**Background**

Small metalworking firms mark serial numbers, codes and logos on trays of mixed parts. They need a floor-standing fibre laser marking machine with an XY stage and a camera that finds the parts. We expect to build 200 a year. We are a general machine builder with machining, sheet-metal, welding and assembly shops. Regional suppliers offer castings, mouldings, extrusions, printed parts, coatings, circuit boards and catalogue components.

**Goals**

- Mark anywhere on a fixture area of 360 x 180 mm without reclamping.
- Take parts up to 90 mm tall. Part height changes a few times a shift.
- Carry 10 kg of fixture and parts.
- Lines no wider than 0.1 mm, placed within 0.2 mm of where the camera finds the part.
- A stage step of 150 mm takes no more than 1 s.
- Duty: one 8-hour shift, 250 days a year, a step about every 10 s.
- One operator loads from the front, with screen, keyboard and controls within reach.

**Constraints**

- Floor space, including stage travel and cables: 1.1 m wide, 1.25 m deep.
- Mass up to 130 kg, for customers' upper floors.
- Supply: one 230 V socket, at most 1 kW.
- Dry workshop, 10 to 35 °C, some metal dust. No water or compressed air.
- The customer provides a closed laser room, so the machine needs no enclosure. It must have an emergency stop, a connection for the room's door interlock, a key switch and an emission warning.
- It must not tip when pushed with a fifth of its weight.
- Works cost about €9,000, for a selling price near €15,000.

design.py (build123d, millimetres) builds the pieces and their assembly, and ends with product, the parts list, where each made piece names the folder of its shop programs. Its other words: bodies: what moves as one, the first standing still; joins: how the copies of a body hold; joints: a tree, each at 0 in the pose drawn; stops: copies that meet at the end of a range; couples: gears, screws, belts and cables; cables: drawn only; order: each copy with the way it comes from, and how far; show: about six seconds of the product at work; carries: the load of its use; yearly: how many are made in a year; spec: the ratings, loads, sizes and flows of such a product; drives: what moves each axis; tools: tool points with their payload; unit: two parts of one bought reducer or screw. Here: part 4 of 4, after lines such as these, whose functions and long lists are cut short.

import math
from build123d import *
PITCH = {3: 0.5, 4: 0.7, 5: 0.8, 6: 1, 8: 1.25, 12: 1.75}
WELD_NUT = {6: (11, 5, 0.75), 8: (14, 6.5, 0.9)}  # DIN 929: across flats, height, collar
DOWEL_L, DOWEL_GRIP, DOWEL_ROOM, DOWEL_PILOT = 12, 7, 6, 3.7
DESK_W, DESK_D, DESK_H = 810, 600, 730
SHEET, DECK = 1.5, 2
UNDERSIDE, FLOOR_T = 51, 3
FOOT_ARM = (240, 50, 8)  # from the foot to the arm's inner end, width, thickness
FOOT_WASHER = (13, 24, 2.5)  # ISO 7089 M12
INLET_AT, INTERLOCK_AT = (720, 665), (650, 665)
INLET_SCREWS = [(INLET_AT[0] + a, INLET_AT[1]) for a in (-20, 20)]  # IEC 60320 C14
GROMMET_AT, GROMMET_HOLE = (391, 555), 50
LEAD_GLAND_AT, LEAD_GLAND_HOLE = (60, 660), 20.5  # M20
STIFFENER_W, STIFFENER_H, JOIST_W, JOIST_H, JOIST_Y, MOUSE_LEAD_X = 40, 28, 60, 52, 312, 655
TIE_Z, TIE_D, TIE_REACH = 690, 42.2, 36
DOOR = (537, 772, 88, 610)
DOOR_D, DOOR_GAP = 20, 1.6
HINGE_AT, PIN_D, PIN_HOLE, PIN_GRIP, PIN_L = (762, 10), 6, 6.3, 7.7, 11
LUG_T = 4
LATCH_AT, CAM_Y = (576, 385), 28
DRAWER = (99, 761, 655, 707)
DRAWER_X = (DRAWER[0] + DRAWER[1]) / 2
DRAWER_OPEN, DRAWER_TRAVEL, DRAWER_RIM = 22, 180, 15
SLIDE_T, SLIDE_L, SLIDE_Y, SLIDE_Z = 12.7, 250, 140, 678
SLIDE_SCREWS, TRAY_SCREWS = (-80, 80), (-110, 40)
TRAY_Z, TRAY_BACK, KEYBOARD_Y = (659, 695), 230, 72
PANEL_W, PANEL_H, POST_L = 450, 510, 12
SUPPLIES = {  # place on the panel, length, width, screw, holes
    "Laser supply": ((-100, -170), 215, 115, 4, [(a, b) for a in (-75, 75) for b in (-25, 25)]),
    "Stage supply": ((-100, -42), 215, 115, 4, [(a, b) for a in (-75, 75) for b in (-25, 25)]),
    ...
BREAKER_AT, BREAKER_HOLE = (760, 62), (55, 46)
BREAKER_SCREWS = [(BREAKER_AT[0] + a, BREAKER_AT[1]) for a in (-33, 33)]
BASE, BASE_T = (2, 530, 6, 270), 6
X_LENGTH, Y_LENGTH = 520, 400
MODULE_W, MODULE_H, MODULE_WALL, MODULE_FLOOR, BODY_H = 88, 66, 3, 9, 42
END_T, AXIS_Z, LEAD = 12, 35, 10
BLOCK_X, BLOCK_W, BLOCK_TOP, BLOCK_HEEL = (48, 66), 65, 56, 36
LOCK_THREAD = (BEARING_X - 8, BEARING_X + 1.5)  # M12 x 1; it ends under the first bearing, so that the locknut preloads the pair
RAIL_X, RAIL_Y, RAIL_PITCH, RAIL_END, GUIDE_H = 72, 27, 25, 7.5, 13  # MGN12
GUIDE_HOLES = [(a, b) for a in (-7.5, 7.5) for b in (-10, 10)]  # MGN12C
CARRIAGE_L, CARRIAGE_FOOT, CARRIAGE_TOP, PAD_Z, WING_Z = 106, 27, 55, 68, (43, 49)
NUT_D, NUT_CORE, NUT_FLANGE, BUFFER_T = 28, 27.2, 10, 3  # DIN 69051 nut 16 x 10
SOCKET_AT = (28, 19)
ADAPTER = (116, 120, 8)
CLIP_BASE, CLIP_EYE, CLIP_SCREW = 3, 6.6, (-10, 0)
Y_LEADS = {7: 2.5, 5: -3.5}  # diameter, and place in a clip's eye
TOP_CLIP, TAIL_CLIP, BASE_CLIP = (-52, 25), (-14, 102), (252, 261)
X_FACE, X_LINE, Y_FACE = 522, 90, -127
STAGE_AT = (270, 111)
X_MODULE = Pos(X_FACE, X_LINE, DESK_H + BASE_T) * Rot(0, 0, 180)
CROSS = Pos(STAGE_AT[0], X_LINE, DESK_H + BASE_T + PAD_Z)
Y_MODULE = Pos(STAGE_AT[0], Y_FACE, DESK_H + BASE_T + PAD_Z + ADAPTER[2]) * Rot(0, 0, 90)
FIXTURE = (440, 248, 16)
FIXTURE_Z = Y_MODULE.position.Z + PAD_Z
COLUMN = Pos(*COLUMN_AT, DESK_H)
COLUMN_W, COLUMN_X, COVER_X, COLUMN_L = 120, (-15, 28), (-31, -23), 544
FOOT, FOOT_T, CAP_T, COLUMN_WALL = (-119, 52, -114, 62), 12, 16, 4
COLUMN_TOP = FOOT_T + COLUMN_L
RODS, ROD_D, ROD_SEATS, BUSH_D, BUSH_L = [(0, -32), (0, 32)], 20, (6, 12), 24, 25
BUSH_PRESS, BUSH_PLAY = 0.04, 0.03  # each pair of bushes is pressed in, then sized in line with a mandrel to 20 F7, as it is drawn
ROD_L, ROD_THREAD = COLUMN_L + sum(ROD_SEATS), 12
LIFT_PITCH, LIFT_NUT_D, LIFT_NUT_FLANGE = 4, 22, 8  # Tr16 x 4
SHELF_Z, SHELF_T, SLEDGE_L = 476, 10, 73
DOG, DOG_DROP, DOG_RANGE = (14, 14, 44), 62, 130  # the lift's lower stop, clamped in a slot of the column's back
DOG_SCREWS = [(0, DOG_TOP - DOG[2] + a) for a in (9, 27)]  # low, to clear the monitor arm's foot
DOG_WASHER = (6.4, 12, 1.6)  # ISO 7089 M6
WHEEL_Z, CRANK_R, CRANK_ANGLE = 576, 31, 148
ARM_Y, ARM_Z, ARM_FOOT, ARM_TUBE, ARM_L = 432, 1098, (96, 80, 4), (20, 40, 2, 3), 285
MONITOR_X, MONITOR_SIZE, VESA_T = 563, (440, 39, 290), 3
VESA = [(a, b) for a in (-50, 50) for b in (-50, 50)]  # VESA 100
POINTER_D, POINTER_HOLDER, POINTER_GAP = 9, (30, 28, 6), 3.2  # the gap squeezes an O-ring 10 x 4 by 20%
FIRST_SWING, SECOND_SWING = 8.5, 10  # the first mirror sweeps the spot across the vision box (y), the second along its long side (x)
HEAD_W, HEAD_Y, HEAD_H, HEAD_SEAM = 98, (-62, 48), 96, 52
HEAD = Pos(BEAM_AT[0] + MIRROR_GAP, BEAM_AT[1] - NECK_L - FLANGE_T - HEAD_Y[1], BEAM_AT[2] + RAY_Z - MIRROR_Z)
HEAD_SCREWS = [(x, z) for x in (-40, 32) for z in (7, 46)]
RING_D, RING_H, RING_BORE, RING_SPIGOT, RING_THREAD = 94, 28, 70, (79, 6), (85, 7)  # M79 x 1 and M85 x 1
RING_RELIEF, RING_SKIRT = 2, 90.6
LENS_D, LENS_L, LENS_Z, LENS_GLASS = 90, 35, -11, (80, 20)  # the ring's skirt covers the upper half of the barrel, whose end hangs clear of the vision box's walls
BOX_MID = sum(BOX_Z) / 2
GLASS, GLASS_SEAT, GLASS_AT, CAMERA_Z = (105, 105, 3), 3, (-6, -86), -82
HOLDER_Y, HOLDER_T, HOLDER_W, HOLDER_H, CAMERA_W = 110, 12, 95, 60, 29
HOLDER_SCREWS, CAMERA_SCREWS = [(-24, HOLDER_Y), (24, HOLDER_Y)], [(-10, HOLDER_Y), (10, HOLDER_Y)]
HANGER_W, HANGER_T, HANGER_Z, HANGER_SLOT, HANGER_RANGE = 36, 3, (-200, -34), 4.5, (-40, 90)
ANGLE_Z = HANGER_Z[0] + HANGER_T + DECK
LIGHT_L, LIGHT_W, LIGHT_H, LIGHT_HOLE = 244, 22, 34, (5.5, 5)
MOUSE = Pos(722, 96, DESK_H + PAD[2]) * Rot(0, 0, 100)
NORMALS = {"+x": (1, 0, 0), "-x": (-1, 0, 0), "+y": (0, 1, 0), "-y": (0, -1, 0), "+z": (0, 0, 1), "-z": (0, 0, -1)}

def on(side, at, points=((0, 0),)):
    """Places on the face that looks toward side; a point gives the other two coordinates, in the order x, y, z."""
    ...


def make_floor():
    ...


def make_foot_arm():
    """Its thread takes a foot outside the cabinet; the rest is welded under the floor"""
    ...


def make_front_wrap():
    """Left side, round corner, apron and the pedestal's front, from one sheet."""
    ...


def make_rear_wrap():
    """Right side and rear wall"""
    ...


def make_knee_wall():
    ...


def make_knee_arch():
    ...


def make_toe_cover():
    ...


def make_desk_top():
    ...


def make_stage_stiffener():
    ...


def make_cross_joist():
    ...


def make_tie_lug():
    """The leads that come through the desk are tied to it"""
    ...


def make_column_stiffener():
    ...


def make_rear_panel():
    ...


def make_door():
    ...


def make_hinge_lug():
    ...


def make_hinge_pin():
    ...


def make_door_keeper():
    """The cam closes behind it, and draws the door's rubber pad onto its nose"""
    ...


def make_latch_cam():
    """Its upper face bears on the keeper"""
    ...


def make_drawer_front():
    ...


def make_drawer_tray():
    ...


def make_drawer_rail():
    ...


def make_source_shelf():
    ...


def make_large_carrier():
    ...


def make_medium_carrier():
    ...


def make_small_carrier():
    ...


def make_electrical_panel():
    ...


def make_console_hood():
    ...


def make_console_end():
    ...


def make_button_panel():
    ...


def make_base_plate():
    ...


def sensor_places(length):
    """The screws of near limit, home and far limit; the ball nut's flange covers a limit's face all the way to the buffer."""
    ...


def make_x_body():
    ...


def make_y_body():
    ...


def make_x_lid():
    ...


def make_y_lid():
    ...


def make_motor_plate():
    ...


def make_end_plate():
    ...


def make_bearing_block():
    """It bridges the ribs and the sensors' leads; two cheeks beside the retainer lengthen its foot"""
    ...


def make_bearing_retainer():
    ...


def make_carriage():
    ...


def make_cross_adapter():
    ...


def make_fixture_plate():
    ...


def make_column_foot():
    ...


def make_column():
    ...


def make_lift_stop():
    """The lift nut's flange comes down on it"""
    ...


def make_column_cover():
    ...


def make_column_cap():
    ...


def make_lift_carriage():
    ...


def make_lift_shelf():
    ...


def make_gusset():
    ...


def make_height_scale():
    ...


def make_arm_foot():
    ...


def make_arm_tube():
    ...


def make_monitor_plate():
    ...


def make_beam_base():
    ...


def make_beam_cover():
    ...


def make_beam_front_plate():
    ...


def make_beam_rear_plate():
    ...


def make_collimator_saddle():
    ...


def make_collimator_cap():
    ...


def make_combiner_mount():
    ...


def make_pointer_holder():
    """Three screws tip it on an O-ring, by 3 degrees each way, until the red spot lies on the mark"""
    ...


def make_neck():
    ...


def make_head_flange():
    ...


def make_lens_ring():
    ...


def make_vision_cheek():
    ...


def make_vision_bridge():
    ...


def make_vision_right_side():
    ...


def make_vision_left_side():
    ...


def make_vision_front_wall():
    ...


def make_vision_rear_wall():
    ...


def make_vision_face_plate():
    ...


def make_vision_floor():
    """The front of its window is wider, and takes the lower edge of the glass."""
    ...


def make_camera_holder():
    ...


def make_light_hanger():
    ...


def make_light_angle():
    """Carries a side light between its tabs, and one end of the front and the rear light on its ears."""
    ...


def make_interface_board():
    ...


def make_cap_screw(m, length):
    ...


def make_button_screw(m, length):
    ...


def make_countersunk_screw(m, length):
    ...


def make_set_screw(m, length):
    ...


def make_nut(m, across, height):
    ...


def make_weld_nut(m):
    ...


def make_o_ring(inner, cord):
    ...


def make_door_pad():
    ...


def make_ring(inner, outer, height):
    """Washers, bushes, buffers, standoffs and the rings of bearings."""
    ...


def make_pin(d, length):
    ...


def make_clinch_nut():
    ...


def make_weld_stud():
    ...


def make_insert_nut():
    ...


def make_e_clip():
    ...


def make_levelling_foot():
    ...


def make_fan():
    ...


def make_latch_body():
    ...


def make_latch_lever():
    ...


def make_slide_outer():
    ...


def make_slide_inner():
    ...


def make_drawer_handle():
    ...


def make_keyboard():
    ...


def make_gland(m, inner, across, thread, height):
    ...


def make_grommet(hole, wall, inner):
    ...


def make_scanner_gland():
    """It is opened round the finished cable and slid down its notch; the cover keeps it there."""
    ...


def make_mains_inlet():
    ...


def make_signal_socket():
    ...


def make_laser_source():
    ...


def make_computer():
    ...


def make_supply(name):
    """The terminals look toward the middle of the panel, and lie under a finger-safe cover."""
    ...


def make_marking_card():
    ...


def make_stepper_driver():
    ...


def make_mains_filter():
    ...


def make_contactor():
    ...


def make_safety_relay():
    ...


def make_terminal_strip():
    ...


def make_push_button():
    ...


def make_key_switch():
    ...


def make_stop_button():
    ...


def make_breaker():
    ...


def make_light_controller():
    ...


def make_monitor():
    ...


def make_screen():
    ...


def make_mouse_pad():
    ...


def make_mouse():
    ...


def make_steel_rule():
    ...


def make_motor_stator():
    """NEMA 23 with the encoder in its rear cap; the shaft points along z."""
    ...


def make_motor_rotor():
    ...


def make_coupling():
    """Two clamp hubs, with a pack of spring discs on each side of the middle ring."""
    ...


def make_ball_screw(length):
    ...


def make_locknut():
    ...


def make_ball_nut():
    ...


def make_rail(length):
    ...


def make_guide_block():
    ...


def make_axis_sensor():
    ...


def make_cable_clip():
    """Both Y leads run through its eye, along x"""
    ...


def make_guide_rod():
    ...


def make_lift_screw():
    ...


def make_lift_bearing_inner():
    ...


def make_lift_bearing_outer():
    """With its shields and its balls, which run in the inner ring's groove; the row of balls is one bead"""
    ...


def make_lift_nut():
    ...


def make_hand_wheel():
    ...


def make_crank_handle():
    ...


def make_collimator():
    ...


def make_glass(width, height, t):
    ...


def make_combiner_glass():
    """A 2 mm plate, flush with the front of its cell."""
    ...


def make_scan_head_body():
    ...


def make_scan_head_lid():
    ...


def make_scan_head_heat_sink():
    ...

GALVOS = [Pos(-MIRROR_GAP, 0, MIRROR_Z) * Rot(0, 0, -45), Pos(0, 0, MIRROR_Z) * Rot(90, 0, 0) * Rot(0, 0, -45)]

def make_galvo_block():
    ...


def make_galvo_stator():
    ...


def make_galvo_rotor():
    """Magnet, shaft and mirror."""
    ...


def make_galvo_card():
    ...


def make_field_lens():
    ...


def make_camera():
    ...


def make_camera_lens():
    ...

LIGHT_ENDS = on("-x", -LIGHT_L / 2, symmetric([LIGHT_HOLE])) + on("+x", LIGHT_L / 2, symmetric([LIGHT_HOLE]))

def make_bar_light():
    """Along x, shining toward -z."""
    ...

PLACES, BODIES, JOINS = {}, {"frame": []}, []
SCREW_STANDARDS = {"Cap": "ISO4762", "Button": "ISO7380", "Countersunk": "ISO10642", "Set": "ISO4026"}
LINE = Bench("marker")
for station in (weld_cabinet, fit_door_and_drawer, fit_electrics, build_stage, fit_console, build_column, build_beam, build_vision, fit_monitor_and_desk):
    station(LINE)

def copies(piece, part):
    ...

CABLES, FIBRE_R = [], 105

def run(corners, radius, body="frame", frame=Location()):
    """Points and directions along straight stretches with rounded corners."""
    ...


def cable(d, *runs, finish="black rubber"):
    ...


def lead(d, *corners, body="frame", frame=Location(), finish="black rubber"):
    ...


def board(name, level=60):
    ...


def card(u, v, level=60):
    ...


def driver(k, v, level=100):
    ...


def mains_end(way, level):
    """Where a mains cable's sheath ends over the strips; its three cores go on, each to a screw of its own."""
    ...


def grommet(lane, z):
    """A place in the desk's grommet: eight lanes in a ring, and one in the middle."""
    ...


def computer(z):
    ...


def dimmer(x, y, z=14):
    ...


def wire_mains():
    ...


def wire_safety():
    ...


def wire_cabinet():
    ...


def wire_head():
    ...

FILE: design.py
def wire_lights():
    """The four leads are bundled behind the frame and lie on the column's foot."""
    def outlet(k, x):
        return tuple((PLACES["Bar light"][k] * Pos(x, LIGHT_W / 2, 3 - LIGHT_H / 2)).position - HEAD.position)

    level = ANGLE_Z + 3
    bundle = [(108, 132, level), (108, 156, level)]
    for corners in ([outlet(0, 100), (126, -110, level), (126, 60, level)], [outlet(1, -80)], [outlet(2, -60), (-124, 85, level), (-118, 130, level - 1), (60, 130, level - 3)], [outlet(3, 60), (124, 85, level)]):
        lead(3.5, *corners, *bundle, body="lights", frame=HEAD)
    foot = DESK_H + FOOT_T + 3
    cable(6, run([bundle[1], (108, 210, level), (109, 212, level - 70)], 18, "lights", HEAD),
          run([(299, 386, 860), (317, 384, foot), (205, 384, foot), (200, 560, foot), (150, 622, foot - 6), *dimmer(45, 88)], 20))


def wire_stage():
    for frame, body, length in ((X_MODULE, "frame", X_LENGTH), (Y_MODULE, "X carriage", Y_LENGTH)):
        for k, (x, _) in enumerate(sensor_places(length)):
            side, z = (0, 5.6, -5.6)[k], MODULE_FLOOR + 3.5
            start = [(x - 12.5, 0, z)] if k == 0 else [(x - 6, math.copysign(4, side), z), (x - 14, side, z)]
            lead(2, *start, (SOCKET_AT[0], side, z), (SOCKET_AT[0], -25, SOCKET_AT[1]), (SOCKET_AT[0], 7 - MODULE_W / 2, SOCKET_AT[1]), body=body, frame=frame)
    desk, plug = DESK_H + 5, (SOCKET_AT[0], -MODULE_W / 2 - 16, SOCKET_AT[1])
    motor, socket = (X_MODULE * Pos(-90, -28.5, AXIS_Z)).position, (X_MODULE * Pos(plug)).position
    lead(7, tuple(motor), (motor.X, 170, motor.Z), (590, 290, desk), (455, 400, desk), (445, 500, desk + 30), grommet(0, desk + 30), grommet(0, 590), *driver(0, -15, 170))
    lead(5, tuple(socket), (socket.X, 260, socket.Z), (435, 380, desk), (425, 490, desk + 22), grommet(7, desk + 22), grommet(7, 560), *board("X sensors", 170))
    # The Y leads run side by side in a bight of R45 between the clips on the adapter's tail and on the base plate. It rolls along the plate,
    # half as far as X travels, and stays on it over the whole stroke
    starts = ([(-92, 0, AXIS_Z - 28.5), (-70, 8, -10), (0, 30, -6), (100, 55, -3)], [plug, (plug[0], -80, plug[2]), (45, -80, -14), (85, 49, -14)])
    for k, ((d, aside), start) in enumerate(zip(Y_LEADS.items(), starts)):
        x, y, top, bight = TOP_CLIP[0] - aside, TAIL_CLIP[1] + aside, ADAPTER[2] + CLIP_EYE, 95
        lane, eye, turn, rise = BASE_CLIP[1] - aside, DESK_H + BASE_T + CLIP_EYE, 212 - aside, desk + 30 - 8 * k
        cable(d, run([*start, (145, -x, CLIP_EYE), (200, -x, CLIP_EYE)], 3.4 * d, "X carriage", Y_MODULE),
              run([(x, TOP_CLIP[1], top), (x, 64, top), (x, y, -CLIP_EYE), (bight, y, -CLIP_EYE)], 3.4 * d, "X carriage", CROSS),
              run([(STAGE_AT[0] + bight, lane, eye), (turn, lane, eye), (turn, 322 + aside, desk), (392 - aside, 322 + aside, desk), (396 - 22 * k, 480, rise), grommet(6 - k, rise), grommet(6 - k, 580 - 30 * k),
                   *(board("Y sensors", 178) if k else driver(1, -15, 180))], 3.4 * d))


def wire_desk():
    back = ARM_Y - ARM_TUBE[0] / 2 - VESA_T
    for lane, z, end in ((8, ARM_Z + 30, [(540, 480, 430), *computer(190)]), (1, ARM_Z - 30, mains_end(3, 170))):
        lead(6, (470, back, z), (470, back + 50, z), (*grommet(lane, 0)[:2], z), grommet(lane, 610), *end)
    x, z = LEAD_GLAND_AT
    lead(5, *dimmer(-20, 105)[::-1], (x, 655, z + 3), (x, 520, z + 3), *mains_end(4, 180))
    # The light controller's two trigger leads, over the left edge
    for k, (y, sag) in enumerate(((505, 706), (520, 640))):
        lane = x - 3 + 6 * k
        lead(3.5, *dimmer(-5 + 10 * k, -72 - 6 * k, 7)[::-1], (-6, 445 - 5 * k, DESK_H + 8), (-4, y, sag), (-4, 625, sag - 50), (lane, 650, z - 3), (lane, 540, z - 3), *card(15 + 7 * k, -48, 170))
    tray = TRAY_Z[0] + SHEET + 8
    nose = [tuple((MOUSE * Pos(x, 0, 7)).position) for x in (57, 75)]
    gap = DRAWER[3] + 1.6
    cable(2.6, run([*nose, (660, 165, 739), (642, 60, 750), (MOUSE_LEAD_X, -8, 745), (MOUSE_LEAD_X, -8, gap), (MOUSE_LEAD_X, 270, gap), (MOUSE_LEAD_X, 272, 640), (600, 450, 500), *computer(160)], 8))
    cable(3, run([(560, KEYBOARD_Y + 67.5, tray), (560, 180, tray), (560, TRAY_BACK + 12, tray + 20), (560, TRAY_BACK + 14, tray - 25)], 12, "drawer"),
          run([(560, 250, 470), (560, 262, 410), (560, 350, 410), (560, 400, 540), (570, 450, 420), *computer(145)], 12))


for harness in (wire_mains, wire_safety, wire_cabinet, wire_head, wire_lights, wire_stage, wire_desk):
    harness()


# ---------------------------------------------------------------- Parts list

STEEL, MILD, GALVANISED, STAINLESS = "steel DC01", "mild steel S235", "galvanised steel DX51D", "stainless steel 304"
PLATE, PROFILE = "aluminium 6061-T6", "aluminium 6063-T6"
WHITE, BLUE, SILVER, BLACK, HEAD_GREY = "#e2eaee paint", "#16358c anodised", "aluminium", "#17191c anodised", "#c3cace paint"
LATCH = "flush quarter-turn latch 26 x 86 with key lock"
SLIDE = "ball-bearing drawer slide 35 x 250"
MONITOR = "monitor 19 inch, 230 V 20 W"
MOTOR = "closed-loop stepper motor NEMA 23, 2.5 N m, 36 V 4 A, with 1000-line encoder"
X_SCREW, Y_SCREW = "ball screw 16 x 10 C7 with nut, 488 long", "ball screw 16 x 10 C7 with nut, 368 long"
LIFT_SET = "lead screw Tr16 x 4 with bronze nut, self-locking"
SCANNER = "galvanometer scan head with two servo motors, aperture 10, +-15 V 2 A"
LENS = "F-theta lens 254 mm, M85 x 1"
LIGHT = "LED bar light 244, 24 V 6 W"


def made(piece, material, finish, **more):
    return piece, {"folder": piece.lower().replace(" ", "_"), "material": material, "finish": finish, **more}


def bought(piece, name, finish, grams, threads=None, material=None):
    return piece, {"bought": name, "finish": finish, "grams": grams, **({"threads": threads} if threads else {}), **({"material": material} if material else {})}


def standard(piece, name):
    return piece, {"bought": name}


def male(d, start, end, pitch=None):
    return [{"male": True, "d": d, "pitch": pitch or PITCH[d], "from": [0, 0, start], "to": [0, 0, end]}]


def female(d, places, depth, pitch=None):
    return [{"male": False, "d": d, "pitch": pitch or PITCH[d], "from": list(p.position), "to": list((p * Pos(0, 0, -depth)).position)} for p in places]


def weld_nut_thread(m):
    _, height, collar = WELD_NUT[m]
    return female(m, on("+z", height), height + collar)


def supply_threads(name):
    return female(SUPPLIES[name][3], on("-z", 0, SUPPLIES[name][4]), 5.5)


PIECES = dict([
    made("Floor", STEEL, WHITE),
    made("Foot arm", MILD, WHITE, threads=female(12, on("+z", UNDERSIDE), FOOT_ARM[2])),
    made("Front wrap", STEEL, WHITE),
    made("Rear wrap", STEEL, WHITE),
    made("Knee wall", STEEL, WHITE),
    made("Knee arch", STEEL, WHITE),
    made("Toe cover", STEEL, WHITE),
    made("Desk top", STEEL, WHITE),
    made("Stage stiffener", STEEL, WHITE),
    made("Cross joist", STEEL, WHITE),
    made("Tie lug", MILD, WHITE),
    made("Column stiffener", STEEL, WHITE),
    made("Rear panel", STEEL, WHITE),
    made("Door", STEEL, WHITE),
    made("Hinge lug", MILD, WHITE),
    made("Hinge pin", "free-cutting steel 11SMnPb30", "zinc steel"),
    made("Door keeper", MILD, WHITE),
    made("Latch cam", MILD, "zinc steel"),
    made("Drawer front", STEEL, WHITE),
    made("Drawer tray", STEEL, WHITE),
    made("Drawer rail", STEEL, WHITE),
    made("Source shelf", GALVANISED, "zinc steel"),
    made("Electrical panel", GALVANISED, "zinc steel"),
    made("Large carrier", GALVANISED, "zinc steel"),
    made("Medium carrier", GALVANISED, "zinc steel"),
    made("Small carrier", GALVANISED, "zinc steel"),
    made("Console hood", STEEL, WHITE),
    made("Console end", STEEL, WHITE),
    made("Button panel", "aluminium 5052-H32", BLUE),
    made("Base plate", PLATE, SILVER),
    made("X body", PROFILE, SILVER),
    made("Y body", PROFILE, SILVER),
    made("X lid", PROFILE, SILVER),
    made("Y lid", PROFILE, SILVER),
    made("Motor plate", PLATE, BLACK),
    made("End plate", PLATE, BLACK),
    made("Bearing block", PLATE, BLACK),
    made("Bearing retainer", STEEL, "zinc steel"),
    made("Carriage", PLATE, BLACK),
    made("Cross adapter", PLATE, BLACK),
    made("Fixture plate", "phenolic laminate", "#d8741c plastic"),
    made("Column foot", PLATE, SILVER),
    made("Column", PROFILE, SILVER),
    made("Column cover", PROFILE, SILVER),
    made("Column cap", PLATE, SILVER),
    made("Lift carriage", PLATE, SILVER),
    made("Lift shelf", PLATE, SILVER),
    made("Gusset", PLATE, SILVER),
    made("Lift stop", PLATE, SILVER),
    made("Height scale", STAINLESS, "stainless steel"),
    made("Arm foot", MILD, "black paint"),
    made("Arm tube", MILD, "black paint"),
    made("Monitor plate", MILD, "black paint"),
    made("Beam base", PROFILE, SILVER),
    made("Beam cover", PROFILE, BLUE),
    made("Beam front plate", PLATE, SILVER),
    made("Beam rear plate", PLATE, SILVER),
    made("Collimator saddle", PLATE, BLACK),
    made("Collimator cap", PLATE, BLACK),
    made("Combiner mount", PLATE, BLACK),
    made("Pointer holder", PLATE, BLACK),
    made("Neck", PLATE, SILVER),
    made("Head flange", PLATE, BLACK),
    made("Lens ring", PLATE, SILVER, threads=male(*RING_SPIGOT, RING_RELIEF, 1) + female(RING_THREAD[0], on("-z", LENS_Z), RING_THREAD[1], 1)),
    made("Vision cheek", PLATE, BLACK),
    made("Vision bridge", PLATE, BLACK),
    made("Vision right side", PLATE, BLACK),
    made("Vision left side", PLATE, BLACK),
    made("Vision front wall", PLATE, BLACK),
    made("Vision rear wall", PLATE, BLACK),
    made("Vision face plate", "aluminium 5052-H32", SILVER),
    made("Vision floor", PLATE, BLACK),
    made("Camera holder", PLATE, BLACK),
    made("Light hanger", STAINLESS, "stainless steel"),
    made("Light angle", STAINLESS, "stainless steel"),
    made("Interface board", "FR4", "green plastic"),
    bought("Levelling foot", "levelling foot M12 with rubber pad 70", "black plastic", 200, male(12, 61, 34)),
    standard("Foot nut", "ISO4035 M12"),
    standard("Foot washer", "ISO7089 M12"),
    bought("Weld nut M8", "weld nut DIN 929 M8", "steel", 6, weld_nut_thread(8), MILD),
    bought("Weld nut M6", "weld nut DIN 929 M6", "steel", 3, weld_nut_thread(6), MILD),
    bought("Weld stud", "weld stud ISO 13918 PT M4x35", "steel", 3, male(4, 35, 0.8), MILD),
    standard("Earth stud", "STUD M4x12"),
    standard("Fan nut", "ISO10511 M4"),
    bought("Cable tie", "releasable cable tie 4.8 x 200", "black plastic", 1, material="PA6"),
    bought("Weld post", "weld stud ISO 13918 IT, tapped M5, 12 long", "steel", 3, female(5, on("+z", POST_L), POST_L), MILD),
    standard("Clinch nut", "CLINCH M4"),
    standard("Standoff", "STANDOFF M3x10"),
    standard("Nut M4", "ISO4032 M4"),
    standard("Dowel", "ISO2338 4x12"),
    standard("Hinge washer", "NYLON M6"),
    standard("Hinge clip", "DIN6799 5"),
    standard("Door pad", "FOOT 10x3"),
    standard("Stop washer", "ISO7089 M6"),
    standard("Pointer ring", "ORING 10x4"),
    bought("Latch body", LATCH, "chrome", 70, [{"male": True, "d": 16, "pitch": 1.5, "from": [0, 0, 0], "to": [0, CAM_Y - 0.2, 0]}]),
    bought("Latch lever", LATCH, "chrome", 30, female(4, on("+y", CAM_Y + LUG_T - 0.2), 9.8)),
    standard("Latch nut", "ISO4035 M16x1.5"),
    bought("Cam washer", "wide washer DIN 9021 4.3", "zinc steel", 1),
    bought("Slide outer", SLIDE, "zinc steel", 130),
    bought("Slide inner", SLIDE, "zinc steel", 90, female(4, on("+x", SLIDE_T, [(y, 0) for y in TRAY_SCREWS]), SLIDE_T - 5)),
    bought("Drawer handle", "snap-in recessed pull 118 x 39", "light grey plastic", 14, material="ABS"),
    bought("Keyboard", "USB keyboard", "black plastic", 480),
    bought("Fan", "axial fan 120 x 25, 24 V 3 W", "black plastic", 160),
    bought("Earth lug", "earth ring terminal M4", "brass", 2),
    bought("Toothed washer", "toothed lock washer DIN 6798 A4.3", "zinc steel", 0.2),
    bought("Mains inlet", "fused mains inlet IEC C14, 250 V 6.3 A", "black plastic", 20, female(3, on("+z", 0, [(x - INLET_AT[0], 0) for x, _ in INLET_SCREWS]), 5)),
    bought("Signal socket", "keyed panel socket M8, 5 pins, with plug", "black plastic", 12, male(8, 0, -7, 1)),
    standard("Socket nut", "ISO4035 M8x1"),
    bought("Conduit gland", "split conduit gland M36 x 1.5", "black plastic", 28, male(36, 0, -16, 1.5)),
    bought("Gland nut", "split gland locknut M36 x 1.5", "black plastic", 6, female(36, on("+z", 6), 6, 1.5)),
    bought("Desk grommet", "rubber grommet 50", "black rubber", 6, material="rubber"),
    bought("Lead gland", "cable gland M20 x 1.5 with three-hole insert", "black plastic", 9, male(20, 0, -9, 1.5)),
    bought("Lead gland nut", "gland locknut M20 x 1.5", "black plastic", 2, female(20, on("+z", 6), 6, 1.5)),
    bought("Scanner gland", "slit cable entry grommet, holes 6 and 4", "black rubber", 4, material="rubber"),
    bought("Laser supply", "power supply 230 V to 24 V 14.6 A, with terminal cover", "aluminium", 760, supply_threads("Laser supply")),
    bought("Stage supply", "power supply 230 V to 36 V 9.7 A, with terminal cover", "aluminium", 760, supply_threads("Stage supply")),
    bought("Scanner supply", "power supply 230 V to +-15 V 3 A, with terminal cover", "aluminium", 440, supply_threads("Scanner supply")),
    bought("Logic supply", "power supply 230 V to 5 V 7 A, with terminal cover", "aluminium", 230, supply_threads("Logic supply")),
    bought("Control supply", "power supply 230 V to 24 V 2.2 A, with terminal cover", "aluminium", 230, supply_threads("Control supply")),
    bought("Stepper driver", "closed-loop stepper driver 24-50 V 6 A", "black paint", 290),
    bought("Mains filter", "mains filter 250 V 10 A with wire leads", "zinc steel", 150),
    bought("Contactor", "finger-safe contactor 9 A with mirror contact, coil 24 V DC 3 W with suppressor", "light grey plastic", 230),
    bought("Safety relay", "two-channel safety relay 24 V DC 2 W, monitored reset, 3 NO, on its mounting foot", "#e0b020 plastic", 190),
    bought("Terminal strip", "covered terminal strip, 9 ways all bridged, 15 A", "black plastic", 80),
    bought("Marking card", "USB marking card with two stage axes, 5 V 2 A", "green plastic", 160),
    bought("Laser source", "pulsed fibre laser source 1064 nm 30 W, air-cooled, 24 V 10 A", "dark grey paint", 7000),
    bought("Computer", "industrial computer 230 V 150 W with flanges", "black paint", 6500),
    bought("Push button", "flat push button 22 mm with lit ring, 24 V 3 A", "stainless steel", 35, male(22, 0, -16, 1)),
    bought("Key switch", "key switch 22 mm, 24 V 3 A, key comes out when off", "stainless steel", 50, male(22, 0, -16, 1)),
    bought("Stop button", "latching emergency stop button 22 mm, 2 NC", "#b01818 plastic", 45, male(22, 0, -16, 1)),
    bought("Button nut", "panel nut M22 x 1", "zinc steel", 5, female(22, on("+z", 4), 4, 1)),
    bought("Breaker", "panel circuit breaker with earth leakage trip, 2 poles, 230 V 10 A", "white plastic", 240, female(3, on("+z", -SHEET, [(x - BREAKER_AT[0], 0) for x, _ in BREAKER_SCREWS]), 6.5)),
    bought("Light controller", "LED light controller, 2 channels, 230 V to 24 V 40 W", "black paint", 520),
    bought("Monitor", MONITOR, "black plastic", 1900, female(4, on("+y", 0, VESA), 9)),
    bought("Screen", MONITOR, "#141c22 plastic", 700),
    bought("Mouse pad", "mouse pad", "#0c74dc plastic", 60),
    bought("Mouse", "USB mouse", "black plastic", 85),
    bought("Steel rule", "steel rule 300", "stainless steel", 60),
    bought("Motor stator", MOTOR, "black paint", 1050),
    bought("Motor rotor", MOTOR, "steel", 400),
    bought("Coupling", "double disc coupling 26 x 26 with clamp hubs, bores 8", "aluminium", 35),
    bought("X ball screw", X_SCREW, "steel", 690, male(12, *LOCK_THREAD, 1)),
    bought("X ball nut", X_SCREW, "steel", 180),
    bought("Y ball screw", Y_SCREW, "steel", 520, male(12, *LOCK_THREAD, 1)),
    bought("Y ball nut", Y_SCREW, "steel", 180),
    bought("Locknut", "bearing locknut RN12, M12 x 1, with set screw", "blackened steel", 14, female(12, on("+z", 8), 8, 1)),
    bought("Fixed bearing outer", "angular contact ball bearing 7001", "steel", 14),
    bought("Fixed bearing inner", "angular contact ball bearing 7001", "steel", 8),
    standard("Floating bearing outer", "BEARING 6000"),
    standard("Floating bearing inner", "BEARING 6000"),
    bought("X rail", "linear guide rail MGN12, 415 long", "steel", 270),
    bought("Y rail", "linear guide rail MGN12, 315 long", "steel", 205),
    bought("Guide block", "linear ball guide block MGN12C", "steel", 34, female(3, on("+z", GUIDE_H, GUIDE_HOLES), 3.5)),
    bought("Axis sensor", "flat inductive sensor 24 V NPN, range 1.5 mm", "#e0b020 plastic", 10),
    bought("Buffer", "rubber buffer ring 28 x 40 x 3", "black rubber", 3, material="rubber"),
    bought("Cable clip", "screw-down twin cable clamp, 7 and 5", "black plastic", 2, material="PA6"),
    bought("Lift screw", LIFT_SET, "steel", 730),
    bought("Lift nut", LIFT_SET, "bronze", 120),
    bought("Guide rod", "hardened and ground shaft 20 h6 x 562, one end tapped M6", "chrome", 1380, female(6, on("-z", 0), ROD_THREAD)),
    bought("Guide bush", "sintered bronze bush 20 E7 x 24 r7 x 25", "bronze", 24),
    bought("Thrust bearing seat", "thrust ball bearing 51100", "steel", 13),
    bought("Thrust bearing washer", "thrust ball bearing 51100", "steel", 7),
    standard("Lift bearing outer", "BEARING 6001"),
    standard("Lift bearing inner", "BEARING 6001"),
    bought("Hand wheel", "lobed hand wheel 85 with steel hub, bore 10", "black plastic", 150, female(6, on("+z", 37, [(CRANK_R, 0)]), 13) + female(5, on("+x", 14, [(0, 8)]), 9)),
    bought("Crank handle", "revolving tapered handle M6 x 50", "black plastic", 25, male(6, 0, -10)),
    bought("Collimator", "isolator and collimator 34, sold on the source's fibre", "aluminium", 480),
    bought("Combiner glass", "beam combiner 1064/650 nm in its cell", "clear", 6, material="glass"),
    bought("Red pointer", "red pointer module 650 nm, 5 V 30 mA", "brass", 6),
    bought("Scan head body", SCANNER, HEAD_GREY, 520, female(4, on("+y", HEAD_Y[1], HEAD_SCREWS), 8.5) + female(RING_SPIGOT[0], on("-z", 0), 7, 1)),
    bought("Scan head lid", SCANNER, HEAD_GREY, 240),
    bought("Scan head heat sink", SCANNER, BLACK, 35),
    bought("Galvo block", SCANNER, BLACK, 100),
    bought("Galvo card", SCANNER, "green plastic", 45),
    bought("Galvo stator", SCANNER, "steel", 100),
    bought("Galvo rotor", SCANNER, "chrome", 13),
    bought("Field lens", LENS, BLACK, 185, male(RING_THREAD[0], 6, 0, 1)),
    bought("Field lens glass", LENS, "clear", 220, material="glass"),
    bought("Dichroic plate", "dichroic silica plate 105 x 105 x 3, passes 1064 nm", "clear", 73, material="glass"),
    bought("Camera", "USB camera 12 MP, C-mount, 5 V 3 W", "black paint", 70, female(25.4, on("-y", -14), 6, 0.794) + female(3, on("-z", -CAMERA_W / 2, [(x, 0) for x, _ in CAMERA_SCREWS]), 5)),
    bought("Camera lens", "C-mount lens 12 mm", BLACK, 85, male(25.4, 0, -4, 0.794)),
    bought("Bar light", LIGHT, BLACK, 190, female(4, LIGHT_ENDS, 8)),
    bought("Bar light diffuser", LIGHT, "white plastic", 11),
    *[standard(piece, f"{SCREW_STANDARDS[piece.split()[0]]} {piece.split()[-1]}") for piece in PLACES if " screw M" in piece],
])


def travel(length, at):
    """A carriage's way from where it stands to each buffer."""
    return [BLOCK_X[1] + BUFFER_T + CARRIAGE_L / 2 - at, length - END_T - BUFFER_T - NUT_FLANGE - CARRIAGE_L / 2 - at]


def joint(name, kind, base, moves, place, way, span=None, **more):
    return {"name": name, "type": kind, "on": base, "moves": moves, "at": list(place.position), "axis": NORMALS[way], **({"range": span} if span else {}), **more}


X_RANGE = [-v for v in reversed(travel(X_LENGTH, X_FACE - STAGE_AT[0]))]  # 320 mm
Y_RANGE = travel(Y_LENGTH, STAGE_AT[1] - Y_FACE)  # 200 mm
# At the top of its slot, as it stands, the lift stop holds the lights 5 mm off the fixture plate even with their hangers right down, and the bare plate
# still comes into focus. It is let down only as far as the lights have been pushed up; at the slot's end it keeps the same 5 mm.
LIFT_RANGE = [-DOG_DROP - DOG_RANGE, COLUMN_TOP - SHELF_Z]

if __name__ == "__main__":
    assembly = Compound(children=[
        *copies("Floor", make_floor()),  # Floor
        *copies("Foot arm", make_foot_arm()),  # Foot arm
        *copies("Front wrap", make_front_wrap()),  # Front wrap
        *copies("Rear wrap", make_rear_wrap()),  # Rear wrap
        *copies("Knee wall", make_knee_wall()),  # Knee wall
        *copies("Knee arch", make_knee_arch()),  # Knee arch
        *copies("Toe cover", make_toe_cover()),  # Toe cover
        *copies("Desk top", make_desk_top()),  # Desk top
        *copies("Stage stiffener", make_stage_stiffener()),  # Stage stiffener
        *copies("Cross joist", make_cross_joist()),  # Cross joist
        *copies("Tie lug", make_tie_lug()),  # Tie lug
        *copies("Column stiffener", make_column_stiffener()),  # Column stiffener
        *copies("Rear panel", make_rear_panel()),  # Rear panel
        *copies("Door", make_door()),  # Door
        *copies("Hinge lug", make_hinge_lug()),  # Hinge lug
        *copies("Hinge pin", make_hinge_pin()),  # Hinge pin
        *copies("Door keeper", make_door_keeper()),  # Door keeper
        *copies("Latch cam", make_latch_cam()),  # Latch cam
        *copies("Drawer front", make_drawer_front()),  # Drawer front
        *copies("Drawer tray", make_drawer_tray()),  # Drawer tray
        *copies("Drawer rail", make_drawer_rail()),  # Drawer rail
        *copies("Source shelf", make_source_shelf()),  # Source shelf
        *copies("Electrical panel", make_electrical_panel()),  # Electrical panel
        *copies("Large carrier", make_large_carrier()),  # Large carrier
        *copies("Medium carrier", make_medium_carrier()),  # Medium carrier
        *copies("Small carrier", make_small_carrier()),  # Small carrier
        *copies("Console hood", make_console_hood()),  # Console hood
        *copies("Console end", make_console_end()),  # Console end
        *copies("Button panel", make_button_panel()),  # Button panel
        *copies("Base plate", make_base_plate()),  # Base plate
        *copies("X body", make_x_body()),  # X body
        *copies("Y body", make_y_body()),  # Y body
        *copies("X lid", make_x_lid()),  # X lid
        *copies("Y lid", make_y_lid()),  # Y lid
        *copies("Motor plate", make_motor_plate()),  # Motor plate
        *copies("End plate", make_end_plate()),  # End plate
        *copies("Bearing block", make_bearing_block()),  # Bearing block
        *copies("Bearing retainer", make_bearing_retainer()),  # Bearing retainer
        *copies("Carriage", make_carriage()),  # Carriage
        *copies("Cross adapter", make_cross_adapter()),  # Cross adapter
        *copies("Fixture plate", make_fixture_plate()),  # Fixture plate
        *copies("Column foot", make_column_foot()),  # Column foot
        *copies("Column", make_column()),  # Column
        *copies("Column cover", make_column_cover()),  # Column cover
        *copies("Column cap", make_column_cap()),  # Column cap
        *copies("Lift carriage", make_lift_carriage()),  # Lift carriage
        *copies("Lift shelf", make_lift_shelf()),  # Lift shelf
        *copies("Gusset", make_gusset()),  # Gusset
        *copies("Lift stop", make_lift_stop()),  # Lift stop
        *copies("Height scale", make_height_scale()),  # Height scale
        *copies("Arm foot", make_arm_foot()),  # Arm foot
        *copies("Arm tube", make_arm_tube()),  # Arm tube
        *copies("Monitor plate", make_monitor_plate()),  # Monitor plate
        *copies("Beam base", make_beam_base()),  # Beam base
        *copies("Beam cover", make_beam_cover()),  # Beam cover
        *copies("Beam front plate", make_beam_front_plate()),  # Beam front plate
        *copies("Beam rear plate", make_beam_rear_plate()),  # Beam rear plate
        *copies("Collimator saddle", make_collimator_saddle()),  # Collimator saddle
        *copies("Collimator cap", make_collimator_cap()),  # Collimator cap
        *copies("Combiner mount", make_combiner_mount()),  # Combiner mount
        *copies("Pointer holder", make_pointer_holder()),  # Pointer holder
        *copies("Neck", make_neck()),  # Neck
        *copies("Head flange", make_head_flange()),  # Head flange
        *copies("Lens ring", make_lens_ring()),  # Lens ring
        *copies("Vision cheek", make_vision_cheek()),  # Vision cheek
        *copies("Vision bridge", make_vision_bridge()),  # Vision bridge
        *copies("Vision right side", make_vision_right_side()),  # Vision right side
        *copies("Vision left side", make_vision_left_side()),  # Vision left side
        *copies("Vision front wall", make_vision_front_wall()),  # Vision front wall
        *copies("Vision rear wall", make_vision_rear_wall()),  # Vision rear wall
        *copies("Vision face plate", make_vision_face_plate()),  # Vision face plate
        *copies("Vision floor", make_vision_floor()),  # Vision floor
        *copies("Camera holder", make_camera_holder()),  # Camera holder
        *copies("Light hanger", make_light_hanger()),  # Light hanger
        *copies("Light angle", make_light_angle()),  # Light angle
        *copies("Interface board", make_interface_board()),  # Interface board
        *copies("Levelling foot", make_levelling_foot()),  # Levelling foot
        *copies("Foot nut", make_nut(12, 18, 6)),  # Foot nut
        *copies("Foot washer", make_ring(*FOOT_WASHER)),  # Foot washer
        *copies("Weld nut M8", make_weld_nut(8)),  # Weld nut M8
        *copies("Weld nut M6", make_weld_nut(6)),  # Weld nut M6
        *copies("Weld stud", make_weld_stud()),  # Weld stud
        *copies("Earth stud", make_pin(4, 12)),  # Earth stud
        *copies("Fan nut", make_insert_nut()),  # Fan nut
        *copies("Cable tie", make_ring(TIE_D, TIE_D + 2.6, 4.8)),  # Cable tie
        *copies("Weld post", make_ring(5, 8, POST_L)),  # Weld post
        *copies("Clinch nut", make_clinch_nut()),  # Clinch nut
        *copies("Standoff", make_ring(3, 4.2, 10)),  # Standoff
        *copies("Nut M4", make_nut(4, 7, 3.2)),  # Nut M4
        *copies("Dowel", make_pin(4, DOWEL_L)),  # Dowel
        *copies("Hinge washer", make_ring(6.4, 12, DOOR_GAP)),  # Hinge washer
        *copies("Hinge clip", make_e_clip()),  # Hinge clip
        *copies("Door pad", make_door_pad()),  # Door pad
        *copies("Stop washer", make_ring(*DOG_WASHER)),  # Stop washer
        *copies("Pointer ring", make_o_ring(10, 4)),  # Pointer ring
        *copies("Latch body", make_latch_body()),  # Latch body
        *copies("Latch lever", make_latch_lever()),  # Latch lever
        *copies("Latch nut", make_nut(16, 24, 8)),  # Latch nut
        *copies("Cam washer", make_ring(4.3, 12, 1)),  # Cam washer
        *copies("Slide outer", make_slide_outer()),  # Slide outer
        *copies("Slide inner", make_slide_inner()),  # Slide inner
        *copies("Drawer handle", make_drawer_handle()),  # Drawer handle
        *copies("Keyboard", make_keyboard()),  # Keyboard
        *copies("Fan", make_fan()),  # Fan
        *copies("Earth lug", make_ring(4.3, 16, 1)),  # Earth lug
        *copies("Toothed washer", make_ring(4.3, 8, 0.5)),  # Toothed washer
        *copies("Mains inlet", make_mains_inlet()),  # Mains inlet
        *copies("Signal socket", make_signal_socket()),  # Signal socket
        *copies("Socket nut", make_nut(8, 13, 4)),  # Socket nut
        *copies("Conduit gland", make_gland(36, 24, 46, 16, 24)),  # Conduit gland
        *copies("Gland nut", make_nut(36, 44, 6)),  # Gland nut
        *copies("Desk grommet", make_grommet(GROMMET_HOLE, DECK, 44)),  # Desk grommet
        *copies("Lead gland", make_gland(20, 13, 24, 9, 26)),  # Lead gland
        *copies("Lead gland nut", make_nut(20, 26, 6)),  # Lead gland nut
        *copies("Scanner gland", make_scanner_gland()),  # Scanner gland
        *copies("Laser supply", make_supply("Laser supply")),  # Laser supply
        *copies("Stage supply", make_supply("Stage supply")),  # Stage supply
        *copies("Scanner supply", make_supply("Scanner supply")),  # Scanner supply
        *copies("Logic supply", make_supply("Logic supply")),  # Logic supply
        *copies("Control supply", make_supply("Control supply")),  # Control supply
        *copies("Stepper driver", make_stepper_driver()),  # Stepper driver
        *copies("Mains filter", make_mains_filter()),  # Mains filter
        *copies("Contactor", make_contactor()),  # Contactor
        *copies("Safety relay", make_safety_relay()),  # Safety relay
        *copies("Terminal strip", make_terminal_strip()),  # Terminal strip
        *copies("Marking card", make_marking_card()),  # Marking card
        *copies("Laser source", make_laser_source()),  # Laser source
        *copies("Computer", make_computer()),  # Computer
        *copies("Push button", make_push_button()),  # Push button
        *copies("Key switch", make_key_switch()),  # Key switch
        *copies("Stop button", make_stop_button()),  # Stop button
        *copies("Button nut", make_nut(22, 26, 4)),  # Button nut
        *copies("Breaker", make_breaker()),  # Breaker
        *copies("Light controller", make_light_controller()),  # Light controller
        *copies("Monitor", make_monitor()),  # Monitor
        *copies("Screen", make_screen()),  # Screen
        *copies("Mouse pad", make_mouse_pad()),  # Mouse pad
        *copies("Mouse", make_mouse()),  # Mouse
        *copies("Steel rule", make_steel_rule()),  # Steel rule

        *copies("Motor stator", make_motor_stator()),  # Motor stator
        *copies("Motor rotor", make_motor_rotor()),  # Motor rotor
        *copies("Coupling", make_coupling()),  # Coupling
        *copies("X ball screw", make_ball_screw(X_LENGTH)),  # X ball screw
        *copies("X ball nut", make_ball_nut()),  # X ball nut
        *copies("Y ball screw", make_ball_screw(Y_LENGTH)),  # Y ball screw
        *copies("Y ball nut", make_ball_nut()),  # Y ball nut
        *copies("Locknut", make_locknut()),  # Locknut
        *copies("Fixed bearing outer", make_ring(18.6, 28, 8)),  # Fixed bearing outer
        *copies("Fixed bearing inner", make_ring(12, 18.5, 8)),  # Fixed bearing inner
        *copies("Floating bearing outer", make_ring(15.2, 26, 8)),  # Floating bearing outer
        *copies("Floating bearing inner", make_ring(10, 15.1, 8)),  # Floating bearing inner
        *copies("X rail", make_rail(X_LENGTH)),  # X rail
        *copies("Y rail", make_rail(Y_LENGTH)),  # Y rail
        *copies("Guide block", make_guide_block()),  # Guide block
        *copies("Axis sensor", make_axis_sensor()),  # Axis sensor
        *copies("Buffer", make_ring(28, 40, BUFFER_T)),  # Buffer
        *copies("Cable clip", make_cable_clip()),  # Cable clip
        *copies("Lift screw", make_lift_screw()),  # Lift screw
        *copies("Lift nut", make_lift_nut()),  # Lift nut
        *copies("Guide rod", make_guide_rod()),  # Guide rod
        *copies("Guide bush", make_ring(ROD_D + BUSH_PLAY, BUSH_D + BUSH_PRESS, BUSH_L)),  # Guide bush
        *copies("Thrust bearing seat", make_ring(11, 24, 5.98)),  # Thrust bearing seat
        *copies("Thrust bearing washer", make_ring(10, 23.5, 3)),  # Thrust bearing washer
        *copies("Lift bearing outer", make_lift_bearing_outer()),  # Lift bearing outer
        *copies("Lift bearing inner", make_lift_bearing_inner()),  # Lift bearing inner
        *copies("Hand wheel", make_hand_wheel()),  # Hand wheel
        *copies("Crank handle", make_crank_handle()),  # Crank handle
        *copies("Collimator", make_collimator()),  # Collimator
        *copies("Combiner glass", make_combiner_glass()),  # Combiner glass
        *copies("Red pointer", make_pin(POINTER_D - 0.1, 18)),  # Red pointer
        *copies("Scan head body", make_scan_head_body()),  # Scan head body
        *copies("Scan head lid", make_scan_head_lid()),  # Scan head lid
        *copies("Scan head heat sink", make_scan_head_heat_sink()),  # Scan head heat sink
        *copies("Galvo block", make_galvo_block()),  # Galvo block
        *copies("Galvo card", make_galvo_card()),  # Galvo card
        *copies("Galvo stator", make_galvo_stator()),  # Galvo stator
        *copies("Galvo rotor", make_galvo_rotor()),  # Galvo rotor
        *copies("Field lens", make_field_lens()),  # Field lens
        *copies("Field lens glass", make_pin(*LENS_GLASS)),  # Field lens glass
        *copies("Dichroic plate", make_glass(*GLASS)),  # Dichroic plate
        *copies("Camera", make_camera()),  # Camera
        *copies("Camera lens", make_camera_lens()),  # Camera lens
        *copies("Bar light", make_bar_light()),  # Bar light
        *copies("Bar light diffuser", make_glass(LIGHT_L - 6, LIGHT_W - 2, 2)),  # Bar light diffuser
        *copies("Button screw M3x6", make_button_screw(3, 6)),  # Button screw M3x6
        *copies("Button screw M4x6", make_button_screw(4, 6)),  # Button screw M4x6
        *copies("Button screw M4x8", make_button_screw(4, 8)),  # Button screw M4x8
        *copies("Button screw M4x10", make_button_screw(4, 10)),  # Button screw M4x10
        *copies("Cap screw M3x8", make_cap_screw(3, 8)),  # Cap screw M3x8
        *copies("Cap screw M3x10", make_cap_screw(3, 10)),  # Cap screw M3x10
        *copies("Cap screw M3x14", make_cap_screw(3, 14)),  # Cap screw M3x14
        *copies("Cap screw M3x16", make_cap_screw(3, 16)),  # Cap screw M3x16
        *copies("Cap screw M3x30", make_cap_screw(3, 30)),  # Cap screw M3x30
        *copies("Cap screw M4x8", make_cap_screw(4, 8)),  # Cap screw M4x8
        *copies("Cap screw M4x12", make_cap_screw(4, 12)),  # Cap screw M4x12
        *copies("Cap screw M4x14", make_cap_screw(4, 14)),  # Cap screw M4x14
        *copies("Cap screw M4x16", make_cap_screw(4, 16)),  # Cap screw M4x16
        *copies("Cap screw M4x20", make_cap_screw(4, 20)),  # Cap screw M4x20
        *copies("Cap screw M4x25", make_cap_screw(4, 25)),  # Cap screw M4x25
        *copies("Cap screw M4x30", make_cap_screw(4, 30)),  # Cap screw M4x30
        *copies("Cap screw M5x10", make_cap_screw(5, 10)),  # Cap screw M5x10
        *copies("Cap screw M5x12", make_cap_screw(5, 12)),  # Cap screw M5x12
        *copies("Cap screw M5x16", make_cap_screw(5, 16)),  # Cap screw M5x16
        *copies("Cap screw M5x20", make_cap_screw(5, 20)),  # Cap screw M5x20
        *copies("Cap screw M5x50", make_cap_screw(5, 50)),  # Cap screw M5x50
        *copies("Cap screw M6x12", make_cap_screw(6, 12)),  # Cap screw M6x12
        *copies("Cap screw M6x16", make_cap_screw(6, 16)),  # Cap screw M6x16
        *copies("Countersunk screw M3x6", make_countersunk_screw(3, 6)),  # Countersunk screw M3x6
        *copies("Countersunk screw M3x8", make_countersunk_screw(3, 8)),  # Countersunk screw M3x8
        *copies("Countersunk screw M3x12", make_countersunk_screw(3, 12)),  # Countersunk screw M3x12
        *copies("Countersunk screw M3x16", make_countersunk_screw(3, 16)),  # Countersunk screw M3x16
        *copies("Countersunk screw M4x8", make_countersunk_screw(4, 8)),  # Countersunk screw M4x8
        *copies("Countersunk screw M5x16", make_countersunk_screw(5, 16)),  # Countersunk screw M5x16
        *copies("Countersunk screw M5x20", make_countersunk_screw(5, 20)),  # Countersunk screw M5x20
        *copies("Countersunk screw M5x25", make_countersunk_screw(5, 25)),  # Countersunk screw M5x25
        *copies("Countersunk screw M6x16", make_countersunk_screw(6, 16)),  # Countersunk screw M6x16
        *copies("Countersunk screw M8x25", make_countersunk_screw(8, 25)),  # Countersunk screw M8x25
        *copies("Set screw M3x10", make_set_screw(3, 10)),  # Set screw M3x10
        *copies("Set screw M5x10", make_set_screw(5, 10)),  # Set screw M5x10
        *copies("Set screw M6x16", make_set_screw(6, 16)),  # Set screw M6x16
    ])

product = {
    "name": "Fibre laser marking machine with camera and XY stage",
    "yearly": 200,
    "pieces": PIECES,
    "bodies": BODIES,
    "joins": JOINS,
    "joints": [
        joint("X", "slide", "frame", "X carriage", Pos(STAGE_AT[0], X_LINE, DESK_H + BASE_T + AXIS_Z), "+x", X_RANGE),
        joint("X screw", "hinge", "frame", "X screw", X_MODULE * Pos(BLOCK_X[0] + 8, 0, AXIS_Z), "+x"),
        joint("Y", "slide", "X carriage", "Y carriage", Y_MODULE * Pos(STAGE_AT[1] - Y_FACE, 0, AXIS_Z), "+y", Y_RANGE),
        joint("Y screw", "hinge", "X carriage", "Y screw", Y_MODULE * Pos(BLOCK_X[0] + 8, 0, AXIS_Z), "+y"),
        joint("lift", "slide", "frame", "head", COLUMN * Pos(0, 0, SHELF_Z), "+z", LIFT_RANGE, holds_by=["Lift nut-1", "Lift screw-1"], after={"light height": HANGER_RANGE[1], "lift stop": -DOG_RANGE}),
        joint("lift stop", "slide", "frame", "lift stop", COLUMN * Pos(COLUMN_X[1], *DOG_SCREWS[0]), "+z", [-DOG_RANGE, 0], holds_by=["Stop washer-1", "Column-1"]),
        joint("crank", "hinge", "frame", "lift screw", COLUMN * Pos(0, 0, COLUMN_TOP), "+z"),
        joint("first mirror", "hinge", "head", "first mirror", HEAD * GALVOS[0], "+z", [-FIRST_SWING, FIRST_SWING]),
        joint("second mirror", "hinge", "head", "second mirror", HEAD * GALVOS[1], "+y", [-SECOND_SWING, SECOND_SWING]),
        joint("light height", "slide", "head", "lights", HEAD * Pos(0, 0, BOX_MID), "+z", list(HANGER_RANGE), holds_by=["Cap screw M4x12-17", "Light hanger-1"]),
        joint("drawer", "slide", "frame", "drawer", Pos(DRAWER_X, SLIDE_Y, SLIDE_Z), "-y", [-DRAWER_OPEN, DRAWER_TRAVEL - DRAWER_OPEN]),
        joint("door", "hinge", "frame", "door", Pos(*HINGE_AT, DOOR[2]), "+z", [0, 100], after={"latch": 90}, holds_by="hand"),
        joint("latch", "hinge", "door", "latch", Pos(LATCH_AT[0], 0, LATCH_AT[1]), "-y", [0, 90], holds_by=["Latch lever-1", "Latch body-1"]),
    ],
    "stops": [
        {"joint": "X", "at": X_RANGE[0], "between": ["X ball nut-1", "Buffer-2"]},
        {"joint": "X", "at": X_RANGE[1], "between": ["Carriage-1", "Buffer-1"]},
        {"joint": "Y", "at": Y_RANGE[0], "between": ["Carriage-2", "Buffer-3"]},
        {"joint": "Y", "at": Y_RANGE[1], "between": ["Y ball nut-1", "Buffer-4"]},
        {"joint": "lift", "at": LIFT_RANGE[0], "between": ["Lift nut-1", "Lift stop-1"]},
        {"joint": "lift", "at": LIFT_RANGE[1], "between": ["Lift carriage-1", "Column cap-1"]},
        {"joint": "door", "at": 0, "between": ["Door pad-1", "Door keeper-1"]},
    ],
    "couples": [
        {"follows": "X screw", "drive": "X", "ratio": -360 / LEAD, "between": ["X ball screw-1", "X ball nut-1"], "unit": True},
        {"follows": "Y screw", "drive": "Y", "ratio": -360 / LEAD, "between": ["Y ball screw-1", "Y ball nut-1"], "unit": True},
        {"follows": "crank", "drive": "lift", "ratio": -360 / LIFT_PITCH, "between": ["Lift screw-1", "Lift nut-1"], "unit": True},
    ],
    "drives": [
        # At 36 V, 0.6 N m at 1200 rpm and 2 N m at low speed, through a lead of 10 at 90%
        {"joint": "X", "by": ["Motor stator-1", "Motor rotor-1"], "rated": 340, "peak": 1130, "speed": 200, "brake": False},
        {"joint": "Y", "by": ["Motor stator-2", "Motor rotor-2"], "rated": 340, "peak": 1130, "speed": 200, "brake": False},
        # 7 m/s at the spot, behind a lens of 254 mm. The field is 175 along x and 150 along y, and the whole beam clears the vision box over it.
        # It clears the hangers as they stand or higher; let right down, they leave 155 along x.
        {"joint": "first mirror", "by": ["Galvo stator-1", "Galvo rotor-1"], "rated": 0.02, "peak": 0.06, "speed": 790, "brake": False},
        {"joint": "second mirror", "by": ["Galvo stator-2", "Galvo rotor-2"], "rated": 0.02, "peak": 0.06, "speed": 790, "brake": False},
    ],
    "tools": [{"on": "Fixture plate-1", "at": [*STAGE_AT, FIXTURE_Z + FIXTURE[2]], "payload_kg": 10}],
    "carries": [{"on": ["Fixture plate-1"], "newtons": 100}],
    # Rails: 230 V 4.5 A from the fused inlet, through breaker and filter to three bridged strips, L, N and PE (computer, monitor, light controller, logic and control supply);
    #   behind two contactors in series 24 V 14.6 A (laser supply: source, 10 A), 36 V 9.7 A (stage supply: two drivers, 4 A each) and +-15 V 3 A (scanner supply: head, 2 A);
    #   5 V 7 A (logic supply: marking card and pointer, 2 A); 24 V 2.2 A (control supply: safety relay, coils and interface board, 0.8 A).
    # X and Y motor with encoder: a stepper driver each, by a 7 mm lead through the desk grommet; step and direction come from the marking card. No brakes.
    # Galvanometers and their angle sensors: the head's two cards, by a signal and a supply lead in the conduit. Pointer: the marking card, in the conduit.
    # Six axis sensors: each module's M8 socket, then the interface board's optocouplers. Fans: the interface board. Lights: the light controller. Camera: USB.
    # Each of the stop button's two contacts has its own lead, and lies in series with a contact of the room interlock in one channel of the safety relay. The relay feeds
    #   both coils, so a stop cuts all four drives and the laser; its third contact tells the marking card, through the board, which aborts the job.
    # The third push button resets the relay as it is let go, and only if both mirror contacts are closed; its ring, lit from the laser's rail, is the emission warning.
    # The key switch closes the source's enable loop: without the key the stage can be set up with no beam. The first button starts the computer, the second the mark.
    # Earth runs from the inlet to the PE strip, and from there singly to floor, door, both panels, console, filter and supplies. Mains is drawn core by core
    #   at the strips and behind them, on finger-safe terminals; every other cable holds all the cores of its circuit.
    "cables": CABLES,
    "order": LINE.steps,
    "show": [
        {"move": {"X": 120, "Y": -100, "lift": 60}, "seconds": 1.2},
        {"move": {"X": -86, "Y": 66, "lift": -22}, "seconds": 1.4},
        {"light": True, "seconds": 0.3},
        {"move": {"first mirror": FIRST_SWING, "second mirror": -SECOND_SWING}, "seconds": 0.3},
        {"move": {"first mirror": -FIRST_SWING, "second mirror": SECOND_SWING}, "seconds": 0.3},
        {"move": {"X": -185, "Y": 20}, "seconds": 0.8},
        {"move": {"first mirror": FIRST_SWING, "second mirror": -SECOND_SWING}, "seconds": 0.3},
        {"move": {"first mirror": 0, "second mirror": 0}, "seconds": 0.3},
        {"move": {"X": 0, "Y": 0, "lift": 0}, "seconds": 1.3},
    ],
    "spec": {"grams": 122000, "volts": 230, "watts": 1000},
}
